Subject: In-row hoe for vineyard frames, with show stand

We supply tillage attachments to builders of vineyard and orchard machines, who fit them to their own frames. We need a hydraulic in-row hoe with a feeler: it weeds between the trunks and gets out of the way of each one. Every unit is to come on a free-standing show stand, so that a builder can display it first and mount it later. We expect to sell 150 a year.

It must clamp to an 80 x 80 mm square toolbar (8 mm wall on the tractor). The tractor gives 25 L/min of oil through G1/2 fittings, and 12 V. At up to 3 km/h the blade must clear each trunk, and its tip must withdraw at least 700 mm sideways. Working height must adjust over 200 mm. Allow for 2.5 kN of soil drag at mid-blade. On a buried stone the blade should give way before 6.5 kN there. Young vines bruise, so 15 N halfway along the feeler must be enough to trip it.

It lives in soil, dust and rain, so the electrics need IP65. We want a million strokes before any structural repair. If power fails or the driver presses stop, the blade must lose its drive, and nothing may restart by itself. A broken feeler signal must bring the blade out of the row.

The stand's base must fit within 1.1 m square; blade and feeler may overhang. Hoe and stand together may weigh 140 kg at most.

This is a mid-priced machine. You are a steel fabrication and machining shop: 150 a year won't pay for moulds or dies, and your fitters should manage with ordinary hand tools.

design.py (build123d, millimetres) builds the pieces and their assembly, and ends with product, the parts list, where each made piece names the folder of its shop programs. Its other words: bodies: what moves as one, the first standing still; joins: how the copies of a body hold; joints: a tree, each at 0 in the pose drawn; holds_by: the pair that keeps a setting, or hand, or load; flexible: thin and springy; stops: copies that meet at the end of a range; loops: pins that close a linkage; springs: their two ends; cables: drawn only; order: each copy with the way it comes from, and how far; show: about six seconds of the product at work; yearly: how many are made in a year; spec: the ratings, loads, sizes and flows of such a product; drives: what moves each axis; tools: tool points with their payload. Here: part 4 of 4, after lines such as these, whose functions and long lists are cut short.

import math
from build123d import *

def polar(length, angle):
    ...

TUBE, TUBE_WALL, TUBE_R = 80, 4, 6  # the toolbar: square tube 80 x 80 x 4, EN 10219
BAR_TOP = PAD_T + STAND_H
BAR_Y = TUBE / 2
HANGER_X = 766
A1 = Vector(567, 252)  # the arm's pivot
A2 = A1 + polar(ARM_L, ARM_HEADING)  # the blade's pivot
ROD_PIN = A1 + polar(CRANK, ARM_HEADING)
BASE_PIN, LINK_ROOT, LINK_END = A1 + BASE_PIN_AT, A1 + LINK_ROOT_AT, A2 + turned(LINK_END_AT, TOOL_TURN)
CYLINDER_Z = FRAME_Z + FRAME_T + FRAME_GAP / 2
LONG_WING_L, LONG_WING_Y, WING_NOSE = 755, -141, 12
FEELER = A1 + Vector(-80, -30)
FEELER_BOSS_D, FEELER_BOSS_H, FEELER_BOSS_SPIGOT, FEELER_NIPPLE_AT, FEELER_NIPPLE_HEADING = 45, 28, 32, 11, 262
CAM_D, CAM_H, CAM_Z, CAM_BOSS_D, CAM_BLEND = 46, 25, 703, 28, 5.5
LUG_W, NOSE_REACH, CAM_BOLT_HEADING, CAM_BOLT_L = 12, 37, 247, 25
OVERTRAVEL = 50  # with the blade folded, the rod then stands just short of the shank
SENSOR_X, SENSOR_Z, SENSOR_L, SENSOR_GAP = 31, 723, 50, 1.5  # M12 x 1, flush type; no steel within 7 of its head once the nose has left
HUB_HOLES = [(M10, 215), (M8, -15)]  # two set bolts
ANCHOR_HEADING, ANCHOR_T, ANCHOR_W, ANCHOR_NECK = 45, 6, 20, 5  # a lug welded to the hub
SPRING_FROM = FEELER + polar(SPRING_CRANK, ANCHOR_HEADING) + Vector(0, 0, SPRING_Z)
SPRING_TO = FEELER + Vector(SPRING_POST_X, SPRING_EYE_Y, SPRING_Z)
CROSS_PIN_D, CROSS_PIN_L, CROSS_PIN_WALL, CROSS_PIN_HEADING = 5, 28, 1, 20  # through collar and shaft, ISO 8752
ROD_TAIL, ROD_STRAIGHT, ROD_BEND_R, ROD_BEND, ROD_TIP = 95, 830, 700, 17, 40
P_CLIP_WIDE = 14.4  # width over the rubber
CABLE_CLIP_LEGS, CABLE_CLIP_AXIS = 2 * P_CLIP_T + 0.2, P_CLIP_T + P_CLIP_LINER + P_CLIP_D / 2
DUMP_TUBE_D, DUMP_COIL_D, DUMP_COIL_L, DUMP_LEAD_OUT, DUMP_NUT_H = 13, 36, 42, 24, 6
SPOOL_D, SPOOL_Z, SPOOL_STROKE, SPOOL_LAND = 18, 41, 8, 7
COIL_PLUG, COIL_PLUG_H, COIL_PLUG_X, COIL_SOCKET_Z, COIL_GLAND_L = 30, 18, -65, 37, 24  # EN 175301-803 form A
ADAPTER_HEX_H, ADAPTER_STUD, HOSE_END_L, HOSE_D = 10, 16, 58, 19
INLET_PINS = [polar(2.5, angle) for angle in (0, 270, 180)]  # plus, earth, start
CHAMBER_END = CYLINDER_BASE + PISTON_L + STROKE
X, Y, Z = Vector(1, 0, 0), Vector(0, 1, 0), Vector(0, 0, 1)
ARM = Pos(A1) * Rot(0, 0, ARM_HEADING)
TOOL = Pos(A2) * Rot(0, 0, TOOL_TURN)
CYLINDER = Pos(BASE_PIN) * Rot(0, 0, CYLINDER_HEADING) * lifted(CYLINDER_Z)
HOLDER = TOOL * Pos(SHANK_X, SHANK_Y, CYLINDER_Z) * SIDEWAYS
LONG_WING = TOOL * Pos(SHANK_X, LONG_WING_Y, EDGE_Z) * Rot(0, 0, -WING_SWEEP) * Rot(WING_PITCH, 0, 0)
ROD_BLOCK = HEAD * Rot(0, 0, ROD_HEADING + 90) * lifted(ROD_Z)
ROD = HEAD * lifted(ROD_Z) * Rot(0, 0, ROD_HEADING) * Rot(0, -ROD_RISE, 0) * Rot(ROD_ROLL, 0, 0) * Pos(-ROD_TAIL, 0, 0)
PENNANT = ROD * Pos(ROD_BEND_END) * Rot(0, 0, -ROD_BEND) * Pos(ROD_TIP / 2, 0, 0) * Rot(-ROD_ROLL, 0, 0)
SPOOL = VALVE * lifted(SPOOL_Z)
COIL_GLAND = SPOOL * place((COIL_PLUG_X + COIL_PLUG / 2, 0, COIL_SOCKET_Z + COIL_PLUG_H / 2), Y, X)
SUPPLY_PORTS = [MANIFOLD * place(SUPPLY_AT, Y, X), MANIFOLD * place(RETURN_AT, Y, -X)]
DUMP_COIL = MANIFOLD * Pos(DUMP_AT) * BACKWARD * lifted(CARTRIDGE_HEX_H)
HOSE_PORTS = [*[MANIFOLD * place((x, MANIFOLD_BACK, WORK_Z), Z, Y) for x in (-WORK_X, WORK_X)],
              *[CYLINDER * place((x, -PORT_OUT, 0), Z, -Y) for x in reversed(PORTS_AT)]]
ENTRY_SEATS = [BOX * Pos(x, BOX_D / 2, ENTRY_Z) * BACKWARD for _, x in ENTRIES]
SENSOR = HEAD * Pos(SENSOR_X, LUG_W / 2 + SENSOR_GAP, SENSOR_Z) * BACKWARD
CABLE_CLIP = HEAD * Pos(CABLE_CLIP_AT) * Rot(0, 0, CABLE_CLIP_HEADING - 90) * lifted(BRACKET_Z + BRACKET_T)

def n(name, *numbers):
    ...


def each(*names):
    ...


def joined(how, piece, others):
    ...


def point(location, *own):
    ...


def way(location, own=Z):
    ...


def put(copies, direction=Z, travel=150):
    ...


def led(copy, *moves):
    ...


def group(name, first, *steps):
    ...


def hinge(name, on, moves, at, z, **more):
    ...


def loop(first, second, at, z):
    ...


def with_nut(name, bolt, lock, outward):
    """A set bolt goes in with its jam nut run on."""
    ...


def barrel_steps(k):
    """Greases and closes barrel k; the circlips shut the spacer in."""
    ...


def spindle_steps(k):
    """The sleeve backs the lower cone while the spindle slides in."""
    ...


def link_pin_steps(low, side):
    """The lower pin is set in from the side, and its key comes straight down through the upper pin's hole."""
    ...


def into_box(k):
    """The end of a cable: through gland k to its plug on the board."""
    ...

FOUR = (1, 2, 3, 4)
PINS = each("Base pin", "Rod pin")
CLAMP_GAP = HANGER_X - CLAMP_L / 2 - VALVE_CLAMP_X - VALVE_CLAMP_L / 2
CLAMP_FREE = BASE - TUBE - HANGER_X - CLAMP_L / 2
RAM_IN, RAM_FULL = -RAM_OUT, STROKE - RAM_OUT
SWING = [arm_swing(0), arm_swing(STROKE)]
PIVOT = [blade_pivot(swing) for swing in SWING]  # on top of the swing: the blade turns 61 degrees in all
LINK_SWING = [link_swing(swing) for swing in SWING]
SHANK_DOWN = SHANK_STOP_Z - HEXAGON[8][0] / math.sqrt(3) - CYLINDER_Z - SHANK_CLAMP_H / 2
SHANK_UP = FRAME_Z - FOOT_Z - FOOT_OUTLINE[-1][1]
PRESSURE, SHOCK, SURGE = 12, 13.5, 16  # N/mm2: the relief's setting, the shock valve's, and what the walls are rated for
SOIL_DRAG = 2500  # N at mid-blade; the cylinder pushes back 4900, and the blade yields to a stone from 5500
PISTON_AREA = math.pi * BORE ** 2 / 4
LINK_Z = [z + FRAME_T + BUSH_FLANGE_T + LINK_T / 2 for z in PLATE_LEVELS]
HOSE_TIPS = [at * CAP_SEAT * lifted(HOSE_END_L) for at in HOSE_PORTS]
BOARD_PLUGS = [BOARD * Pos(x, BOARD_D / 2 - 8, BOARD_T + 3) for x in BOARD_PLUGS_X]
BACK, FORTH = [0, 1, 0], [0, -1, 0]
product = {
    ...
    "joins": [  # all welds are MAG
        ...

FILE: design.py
        *[join for k in (1, 2) for join in joined("weld", f"Carrier plate-{k}", ["Shank holder-1", "Barrel-2"])],
        *joined("weld", "Blade foot-1", each("Long wing", "Wing rib", "Heel wing")),  # bevelled, and welded through
        *joined("weld", "Long wing-1", [*n("Fin", 1, 2, 3), *each("Tip fin", "Wing rib")]),
        *joined("weld", "Feeler base plate-1", each("Feeler seat", "Feeler boss", "Feeler side wall", "Feeler back wall", "Spring post")),
        *joined("weld", "Feeler top plate-1", [*n("Feeler boss", 2), *each("Feeler side wall", "Feeler back wall", "Spring post")]),
        *joined("weld", "Spring hub-1", each("Spring anchor")),
        *joined("weld", "Rod collar-1", each("Rod block")),
        *joined("press", "Cross pin-1", each("Rod collar", "Feeler shaft")),
        *[join for k in (1, 2) for join in joined("press", f"Barrel-{k}", n("Bearing cup", 2 * k - 1, 2 * k) + n("Barrel seal", 2 * k - 1, 2 * k))],
        *joined("press", "Cylinder barrel-1", n("Eye bush", 1, 2)),
        *joined("press", "Cylinder rod-1", n("Eye bush", 3, 4)),
        *joined("press", "Frame pad-1", n("Dowel", 1, 2)),
        *[[pin, plate, "press"] for pin, plate in zip(PINS, ("Frame plate-2", "Upper arm plate-1"))],
        *[join for k in (1, 2) for join in joined("snap", f"Barrel-{k}", n("Bore circlip", 2 * k - 1, 2 * k))],
        *[[f"Circlip-{k}", pin, "snap"] for k, pin in enumerate(PINS, 1)],
        *[[f"Soil cap-{k}", f"Spindle nut-{k}", "snap"] for k in (1, 2)],
        *[join for k in (1, 2) for join in joined("press", f"Guide link-{k}", n("Link bush", k, k + 2))],
        *[join for k in (1, 2) for join in joined("press", f"Feeler boss-{k}", n("Feeler bush", 2 * k - 1, 2 * k))],
        *joined("glue", "Long wing-1", n("Warning tape", 1, 2)),
        *joined("glue", "Feeler rod-1", each("Pennant")),
        *joined("glue", "Throttle plate-1", each("Rating plate")),
        *joined("glue", "Valve body-1", each("Valve nameplate")),
        *joined("glue", "Coil socket-1", each("Valve coil")),
    ],
    "joints": [
        {"name": "clamp", "type": "slide", "on": "stand", "moves": "frame", "at": [HANGER_X, BAR_Y, BAR_TOP - TUBE / 2], "axis": [1, 0, 0],
         "range": [-CLAMP_GAP, CLAMP_FREE], "holds_by": ["Clamp plate-2", "Toolbar-1"]},
        hinge("arm swing", "frame", "arm", A1, CYLINDER_Z, range=SWING),
        hinge("blade pivot", "arm", "carrier", A2, CYLINDER_Z, range=PIVOT),
        {"name": "depth", "type": "slide", "on": "carrier", "moves": "blade", "at": point(HOLDER), "axis": [0, 0, 1],
         "range": [-SHANK_DOWN, SHANK_UP], "holds_by": ["Shank clamp-1", "Shank-1"]},
        hinge("lower link", "frame", "lower link", LINK_ROOT, LINK_Z[0], range=LINK_SWING),
        hinge("upper link", "frame", "upper link", LINK_ROOT, LINK_Z[1], range=LINK_SWING),
        hinge("cylinder swing", "frame", "cylinder", BASE_PIN, CYLINDER_Z),  # its loop rocks it through 5 degrees, with no stop
        {"name": "ram", "type": "slide", "on": "cylinder", "moves": "rod", "at": point(CYLINDER, CHAMBER_END, 0, 0),
         "axis": way(CYLINDER, X), "range": [RAM_IN, RAM_FULL]},
        hinge("feeler", "arm", "feeler", FEELER, CAM_Z, range=[-OVERTRAVEL, 0]),
        {"name": "spool", "type": "slide", "on": "stand", "moves": "spool", "at": point(SPOOL), "axis": [1, 0, 0], "range": [0, SPOOL_STROKE]},
    ],
    "loops": [loop("rod", "arm", ROD_PIN, CYLINDER_Z), *[loop(link, "carrier", LINK_END, z) for link, z in zip(("lower link", "upper link"), LINK_Z)]],
    "stops": [
        {"joint": "clamp", "at": -CLAMP_GAP, "between": ["Clamp plate-1", "Valve clamp plate-1"]},
        {"joint": "clamp", "at": CLAMP_FREE, "between": ["Clamp plate-2", "Stand post-1"]},
        {"joint": "depth", "at": -SHANK_DOWN, "between": ["Shank stop-1", "Shank clamp-1"]},
        {"joint": "depth", "at": SHANK_UP, "between": ["Blade foot-1", "Carrier plate-1"]},
        *[{"joint": joint, "at": end, "between": ["Cylinder rod-1", "Cylinder barrel-1"]}  # the piston's two cushioned ends stop the whole linkage
          for joint, ends in {"ram": (RAM_IN, RAM_FULL), "arm swing": SWING, "blade pivot": PIVOT, "lower link": LINK_SWING,
                              "upper link": LINK_SWING}.items() for end in ends],
        {"joint": "feeler", "at": 0, "between": ["Feeler cam-1", "Rest screw-1"]},
        {"joint": "feeler", "at": -OVERTRAVEL, "between": ["Feeler cam-1", "Feeler back wall-1"]},
        {"joint": "spool", "at": 0, "between": ["Valve spool-1", "Valve body-1"]},
        {"joint": "spool", "at": SPOOL_STROKE, "between": ["Valve spool-1", "Valve end cap-1"]},
    ],
    "drives": [
        {"joint": "ram", "by": ["Cylinder barrel-1", "Cylinder rod-1"], "rated": round(PRESSURE * PISTON_AREA),
         "peak": round(SHOCK * PISTON_AREA), "speed": 330},  # outward; inward it gives 0.7 of the force, at 470 mm/s
        {"joint": "spool", "by": ["Valve coil-1", "Valve spool-1"], "rated": 90, "peak": 120, "speed": 150},
    ],
    "tools": [{"on": "Long wing-1", "at": point(LONG_WING, -LONG_WING_L, 0, 0), "payload_kg": 0}],  # it lifts nothing: its load is the drag
    "springs": [{"copy": "Feeler spring-1", "from": ["arm", list(SPRING_TO)], "to": ["feeler", list(SPRING_FROM)]}],
    # Oil: up to 25 L/min from the tractor enter the right adapter and return from the left one; both are capped on the stand. The dump valve is open
    #   while its coil is dead, and passes all of it back at about 5 bar, too little to open the check valve. It shuts for each stroke: the oil then runs through the check valve, and the
    #   relief cartridge holds it to 120 bar. With the main coil dead the spool feeds the rod side (left hose) and the blade folds away; with it live,
    #   the piston side (right hose), where the check valve then locks the oil. A stone drives that oil straight over the shock cartridge, which
    #   lies before throttle and spool, and the rod side refills from the return.
    # Hoses: EN 853 2SN DN10, whose least bend radius is 130
    # 12 V rail: the tractor's battery, through the stop switch in the cab, to the supply inlet (12 A) and J1; fused at 7 A on the board.
    # Stop: the switch, a pulled plug or a blown fuse drops both coils; the dump valve opens, and the ram gets no more oil; what is shut in on its rod side leaks away past the spool.
    # Start button in the cab, 12 V 1 mA: third pin of the inlet and J1; after any loss of supply the controller drives nothing until it is pressed.
    # Valve coil, 12 V 3 A: MOSFET Q1 and J3 (10 A), cable 2 x 1 mm2 through the right gland; a 24 V suppressor lets it drop fast.
    # Dump coil, 12 V 1.5 A: MOSFET Q2 and J4 (3 A), its own lead 2 x 0.5 mm2 through the middle gland; suppressed likewise.
    # Sensor, 12 V 15 mA, and the controller's 5 V 10 mA: behind a 100 mA fuse; J2, cable 3 x 0.34 mm2 through the left gland.
    # Control: a trip folds the blade at once (0.35 s of oil). Once the feeler has been at rest for 0.2 s, one swing of its rod, the blade returns
    #   (0.5 s of oil); in the row, 0.1 s of oil every 2 s makes up the spool's leak. The arm so never reverses at speed under the feeler.
    "cables": [
        {"d": HOSE_D, "finish": "black rubber", "through": [
            ["stand", point(HOSE_TIPS[0]), BACK], ["stand", [590, 330, 1020], [0.42, 0.84, 0.35]], ["stand", [635, 405, 1060], [0.58, 0.72, 0.38]],
            ["frame", [735, 605, 1050], [0.42, 0.72, -0.55]], ["frame", [805, 710, 890], [0.2, 0.25, -0.95]],
            ["frame", [860, 665, 695], [0.23, -0.61, -0.76]], ["cylinder", point(HOSE_TIPS[2]), way(HOSE_TIPS[2], -Z)]]},
        {"d": HOSE_D, "finish": "black rubber", "through": [
            ["stand", point(HOSE_TIPS[1]), BACK], ["stand", [620, 300, 1005], [0.44, 0.78, 0.44]], ["stand", [670, 395, 1060], [0.46, 0.8, 0.4]],
            ["frame", [770, 590, 1040], [0.47, 0.7, -0.54]], ["frame", [840, 690, 890], [0.35, 0.28, -0.9]],
            ["frame", [900, 655, 685], [0.16, -0.66, -0.74]], ["cylinder", point(HOSE_TIPS[3]), way(HOSE_TIPS[3], -Z)]]},
        {"d": 6, "finish": "black rubber", "through": [
            ["stand", point(COIL_GLAND, 0, 0, COIL_GLAND_L), [1, 0, 0]], ["stand", [605, 75, 1100], [0.6, 0.7, -0.3]],
            ["stand", [680, 230, 1015], [0.2, 0.8, -0.4]], ["stand", [690, 315, 958], [0, 0, -1]], *into_box(3)]},
        {"d": 5, "finish": "black rubber", "through": [
            ["stand", point(DUMP_COIL, DUMP_LEAD_OUT, 0, DUMP_COIL_L / 2), [1, 0, 0]], ["stand", [655, 150, 962], [0.1, 1, 0.4]],
            ["stand", [655, 270, 975], BACK], ["stand", [653, 305, 952], [0, 0, -1]], *into_box(2)]},
        {"d": 5, "finish": "black rubber", "through": [
            ["arm", point(SENSOR, 0, 0, SENSOR_L), BACK],
            *[["arm", point(CABLE_CLIP, 0, y, CABLE_CLIP_AXIS), way(CABLE_CLIP, Y)] for y in (-P_CLIP_WIDE / 2, P_CLIP_WIDE / 2)],
            ["arm", [595, 345, 714], [1, -0.1, 0.1]], ["frame", [660, 345, 790], [0.1, 0, 1]], ["stand", [620, 330, 895], [-0.2, -0.4, 0.9]], *into_box(0)]},
        *[{"d": 2, "finish": colour, "through": [["stand", point(ENTRY_SEATS[1], pin.X, pin.Y, -13), FORTH], ["stand", point(BOARD_PLUGS[1], x, 0, 0), FORTH]]}
          for pin, x, colour in zip(INLET_PINS, (4, 0, -4), ("red plastic", "black plastic", "white plastic"))],
    ],
    "order": [  # each weldment is machined and painted (the blade hardened and ground) between its last seam and its next piece
        {"put": ["Base rail-1"]}, put("Base rail-2", X), put("Base rail-4", -X), put("Base rail-3", Y), put(n("Stand pad", *FOUR), -Z, 30),
        put("Stand post-1"), put("Toolbar-1", Z), put("Toolbar cap-1", -X, 30),
        group("hanger", "Hanger beam-1", put("Hanger post-1", -Z), put("Drop post-1", -Z), put("Clamp plate-1", -Z, 40), put("Hanger brace-1", X, 100),
              put("Hanger flange-1", -Z, 40)),
        put("@hanger", Z, 400), put("Clamp plate-2", -Z, 40), put(n("Clamp bolt", *FOUR), -Z), put(n("Clamp washer", *FOUR), Z, 40),
        put(n("Clamp nut", *FOUR), Z, 40),
        group("frame", "Frame plate-1", put("Frame post-1"), put("Frame web-1"), put("Frame plate-2"), put("Frame pad-1"),
              put("Barrel-1", polar(-1, 30)), put(n("Dowel", 1, 2), Z, 40), *barrel_steps(1)),
        put("@frame", -Z, 200), put(n("Flange washer", *FOUR), Z, 20), put(n("Flange bolt", *FOUR), Z, 50),
        *[step for k in (1, 2) for step in (group(f"link {k}", f"Guide link-{k}", put(n("Link bush", k, k + 2), -Z, 20)),  # then reamed to 20 H7
                                            put(f"@link {k}", Y, 150))],
        *link_pin_steps(1, -Y),
        group("cylinder", each("Cylinder barrel", "Cylinder rod"), put(n("Eye bush", 1, 3), -Z, 30), put(n("Eye bush", 2, 4), Z, 30)),
        put("@cylinder", Y, 200), put("Base pin-1", Z, 110), put("Circlip-1", -Z, 20), put("Pin nipple-1", Z, 10),
        group("arm", "Lower arm plate-1", put(n("Arm boss", 1, 3), -Z, 30), put("Ram boss-1"), put("Arm web-1"),
              group("upper plate", "Upper arm plate-1", put("Arm boss-2", Z, 30), put("Ram boss-2", -Z, 40)), put("@upper plate")),
        put("@arm", way(ARM, X), 400), *spindle_steps(1), put("Rod pin-1", Z, 160), put("Circlip-2", -Z, 20), put("Pin nipple-2", Z, 10),
        group("carrier", "Carrier plate-1", put("Shank holder-1"), put("Carrier plate-2"), put("Barrel-2", way(TOOL, Vector(1, 1))), *barrel_steps(2)),
        put("@carrier", -X, 300), *spindle_steps(2), *link_pin_steps(3, -X),
        group("blade", "Blade foot-1", put("Long wing-1", way(TOOL, -X)), put("Wing rib-1", way(LONG_WING, -X), 400), put("Heel wing-1", way(TOOL, X)),
              put([*n("Fin", 1, 2, 3), "Tip fin-1"], way(LONG_WING), 60)),
        put("Shank-1", way(TOOL, -X)), put("Shank stop-1", way(TOOL, -X), 30), put("Shank clamp-1", way(TOOL, -X), 40),
        put(n("Shank washer", *FOUR), way(TOOL, -X), 20), put(n("Shank bolt", *FOUR), way(TOOL, -X), 70),
        put("@blade", -Z, 130), put(n("Blade screw", 1, 2), way(TOOL, X), 50), put(n("Warning tape", 1, 2), way(LONG_WING), 60),
        group("feeler head", "Feeler base plate-1", put("Feeler seat-1", -Z, 30), put("Feeler boss-1", -Z, 30), put("Feeler back wall-1"),
              put("Feeler side wall-1"), put("Spring post-1"), put("Feeler top plate-1"), put("Feeler boss-2", Z, 30),
              put("Feeler bush-1", -Z, 30), put("Feeler bush-3", Z, 30), led("Feeler bush-2", Z * 16, -Y * 60), led("Feeler bush-4", -Z * 16, -Y * 60),
              put(n("Grease nipple", 3, 4), polar(1, FEELER_NIPPLE_HEADING), 20),
              group("sensor", "Sensor-1", put("Sensor nut-1", Y, 30)), put("@sensor", Y, 60),
              put("Feeler cam-1", -Y, 80), put("Feeler shaft-1", -Z, 320), *with_nut("cam", "Cam bolt-1", "Cam bolt nut-1", polar(1, CAM_BOLT_HEADING)),
              group("rest", "Rest screw-1", put("Small nut-1", -Y, 50)), put("@rest", Y, 60),
              put("Damper shim-1", Z, 50), put("Damper spring-1", Z, 50),
              group("hub", "Spring hub-1", put("Spring anchor-1", polar(1, ANCHOR_HEADING), 30)), put("@hub", Z, 50),
              *[step for name, bolt, lock, (_, heading) in zip(("set", "lock"), each("Set bolt", "Hub bolt"), each("Set bolt nut", "Hub bolt nut"), HUB_HOLES)
                for step in with_nut(name, bolt, lock, polar(1, heading))],
              group("tensioner", "Spring tensioner-1", put("Small nut-2", Y, 60)), put("@tensioner", -Y, 45), put("Small nut-3", Y, 40),
              put("Feeler spring-1", Z, 40),
              group("rod holder", "Rod block-1", put("Rod collar-1")), put("@rod holder", -Z, 60),
              put("Cross pin-1", polar(1, CROSS_PIN_HEADING), 35)),
        put("@feeler head", Z, 400), put(n("Bracket washer", 1, 2), Z, 20), put(n("Bracket bolt", 1, 2), Z, 50),
        put(each("Cable clip", "Cable clip liner"), Z, 20), put("Clip washer-1", Z, 20), put("Clip screw-1", Z, 20),
        put("Feeler rod-1", way(ROD, X), 150), *with_nut("rod", "Set bolt-2", "Rod bolt nut-1", Vector(way(ROD_BLOCK, X))),
        put("Pennant-1", way(PENNANT, X), 50),
        group("valve bracket", "Valve clamp plate-1", put("Valve riser-1"), put("Valve shelf-1")),
        put("@valve bracket", Z, 200), put("Valve clamp plate-2", -Z, 40), put(n("Valve clamp bolt", *FOUR), -Z, 130),
        *[led(f"{name}-{k}", Z * 20, Y * (80 if k % 2 == 0 else -80)) for name in ("Valve clamp washer", "Valve clamp nut") for k in FOUR],
        group("manifold", "Manifold-1", put(n("Port plug", 1, 2), -Y, 30), put("Check valve-1", X, 60), put("Drain plug-1", X, 15),
              put("Drain plug-2", -Z, 15), put("Shock cartridge-1", X, 50), put("Supply adapter-1", X, 30), put("Supply adapter-2", -X, 30),
              put("Port cap-1", X, 30), put("Port cap-2", -X, 30), put(n("Hose adapter", 1, 2), Y, 30), put("Relief cartridge-1", Y, 50),
              put(each("Dump valve", "Dump coil", "Dump coil nut"), Y, 50)),
        put("@manifold"), put(n("Manifold screw", *FOUR), Z, 90), put(n("Face ring", *range(1, 6)), Z, 20),
        put([*each("Throttle plate", "Rating plate"), *n("Throttle screw", 1, 2)]), put(n("Face ring", *range(6, 11)), Z, 20),
        put(each("Valve body", "Valve nameplate", "Valve spool", "Valve end cap", "Valve coil", "Coil nut", "Coil socket")),
        put(n("Valve screw", *FOUR), Z, 130), put(each("Coil plug", "Coil plug gland"), Z, 40), put("Plug screw-1", Z, 30),
        group("driver", "Driver box-1", put([*n("Cable gland", 1, 2, 3), "Supply inlet-1"], Y, 30),
              *[led(name, -Y * 16, Z * 40) for name in ("Inlet nut-1", *n("Gland nut", 1, 2, 3))],
              put("Driver board-1", Z, 40), put(n("Board screw", *FOUR), Z, 40), put("Box gasket-1", Z, 20), put("Box lid-1", Z, 20)),
        put(n("Hose adapter", 3, 4), way(HOSE_PORTS[2]), 30), put(n("Hose end", 3, 4), way(HOSE_PORTS[2]), 30), put(n("Hose end", 1, 2), Y, 30),
        put("@driver"), put(n("Box screw", *FOUR), Z, 60),
    ],
    "show": [
        {"move": {"spool": SPOOL_STROKE, "ram": RAM_FULL}, "seconds": 1},
        {"move": {"feeler": -12, "spool": 0}, "seconds": 0.6},
        {"move": {"ram": RAM_IN, "feeler": -35}, "seconds": 1.4},
        {"move": {"feeler": 0, "spool": SPOOL_STROKE}, "seconds": 0.6},
        {"move": {"ram": RAM_FULL}, "seconds": 1.4},
        {"move": {"ram": 0, "spool": 0}, "seconds": 1},
    ],
    "spec": {
        "grams": 111000,  # estimate: 66 kg for the unit and 45 kg for the stand
        "volts": 12, "watts": 54, "ip": 65,
        "mates": [[name, "G1/2"] for name in n("Supply adapter", 1, 2)],
        "work": [{"drive": "ram", "by": "fluid", "out": "arm swing", "travel": 44, "newtons": 1500000, "rated": round(PRESSURE * PISTON_AREA)}],
        # The drag acts with the hoe on a tractor's 80 x 80 x 8 bar; the show stand would slide away at 700 N
        "loads": [{"on": "Long wing-1", "newtons": SOIL_DRAG, "way": BACK, "at": point(LONG_WING, -LONG_WING_L / 2, 0, 0)},
                  {"on": "Feeler rod-1", "newtons": 15, "way": BACK, "at": point(ROD, ROD_STRAIGHT / 2 + ROD_TAIL, 0, 0)},
                  {"in": "Manifold-1", "bar": 10 * SURGE}, {"in": "Cylinder barrel-1", "bar": 10 * SURGE}],
        "flows": [{"of": "hydraulic oil", "bar": 10 * SURGE, "in": point(SUPPLY_PORTS[0]), "out": point(port),
                   "open": {"spool": is_open}, "shut": {"spool": SPOOL_STROKE - is_open}, "bore": 4}  # the spool's ring gap, not the ways of 9
                  for port, is_open in zip(HOSE_PORTS, (0, SPOOL_STROKE))],
    },
}
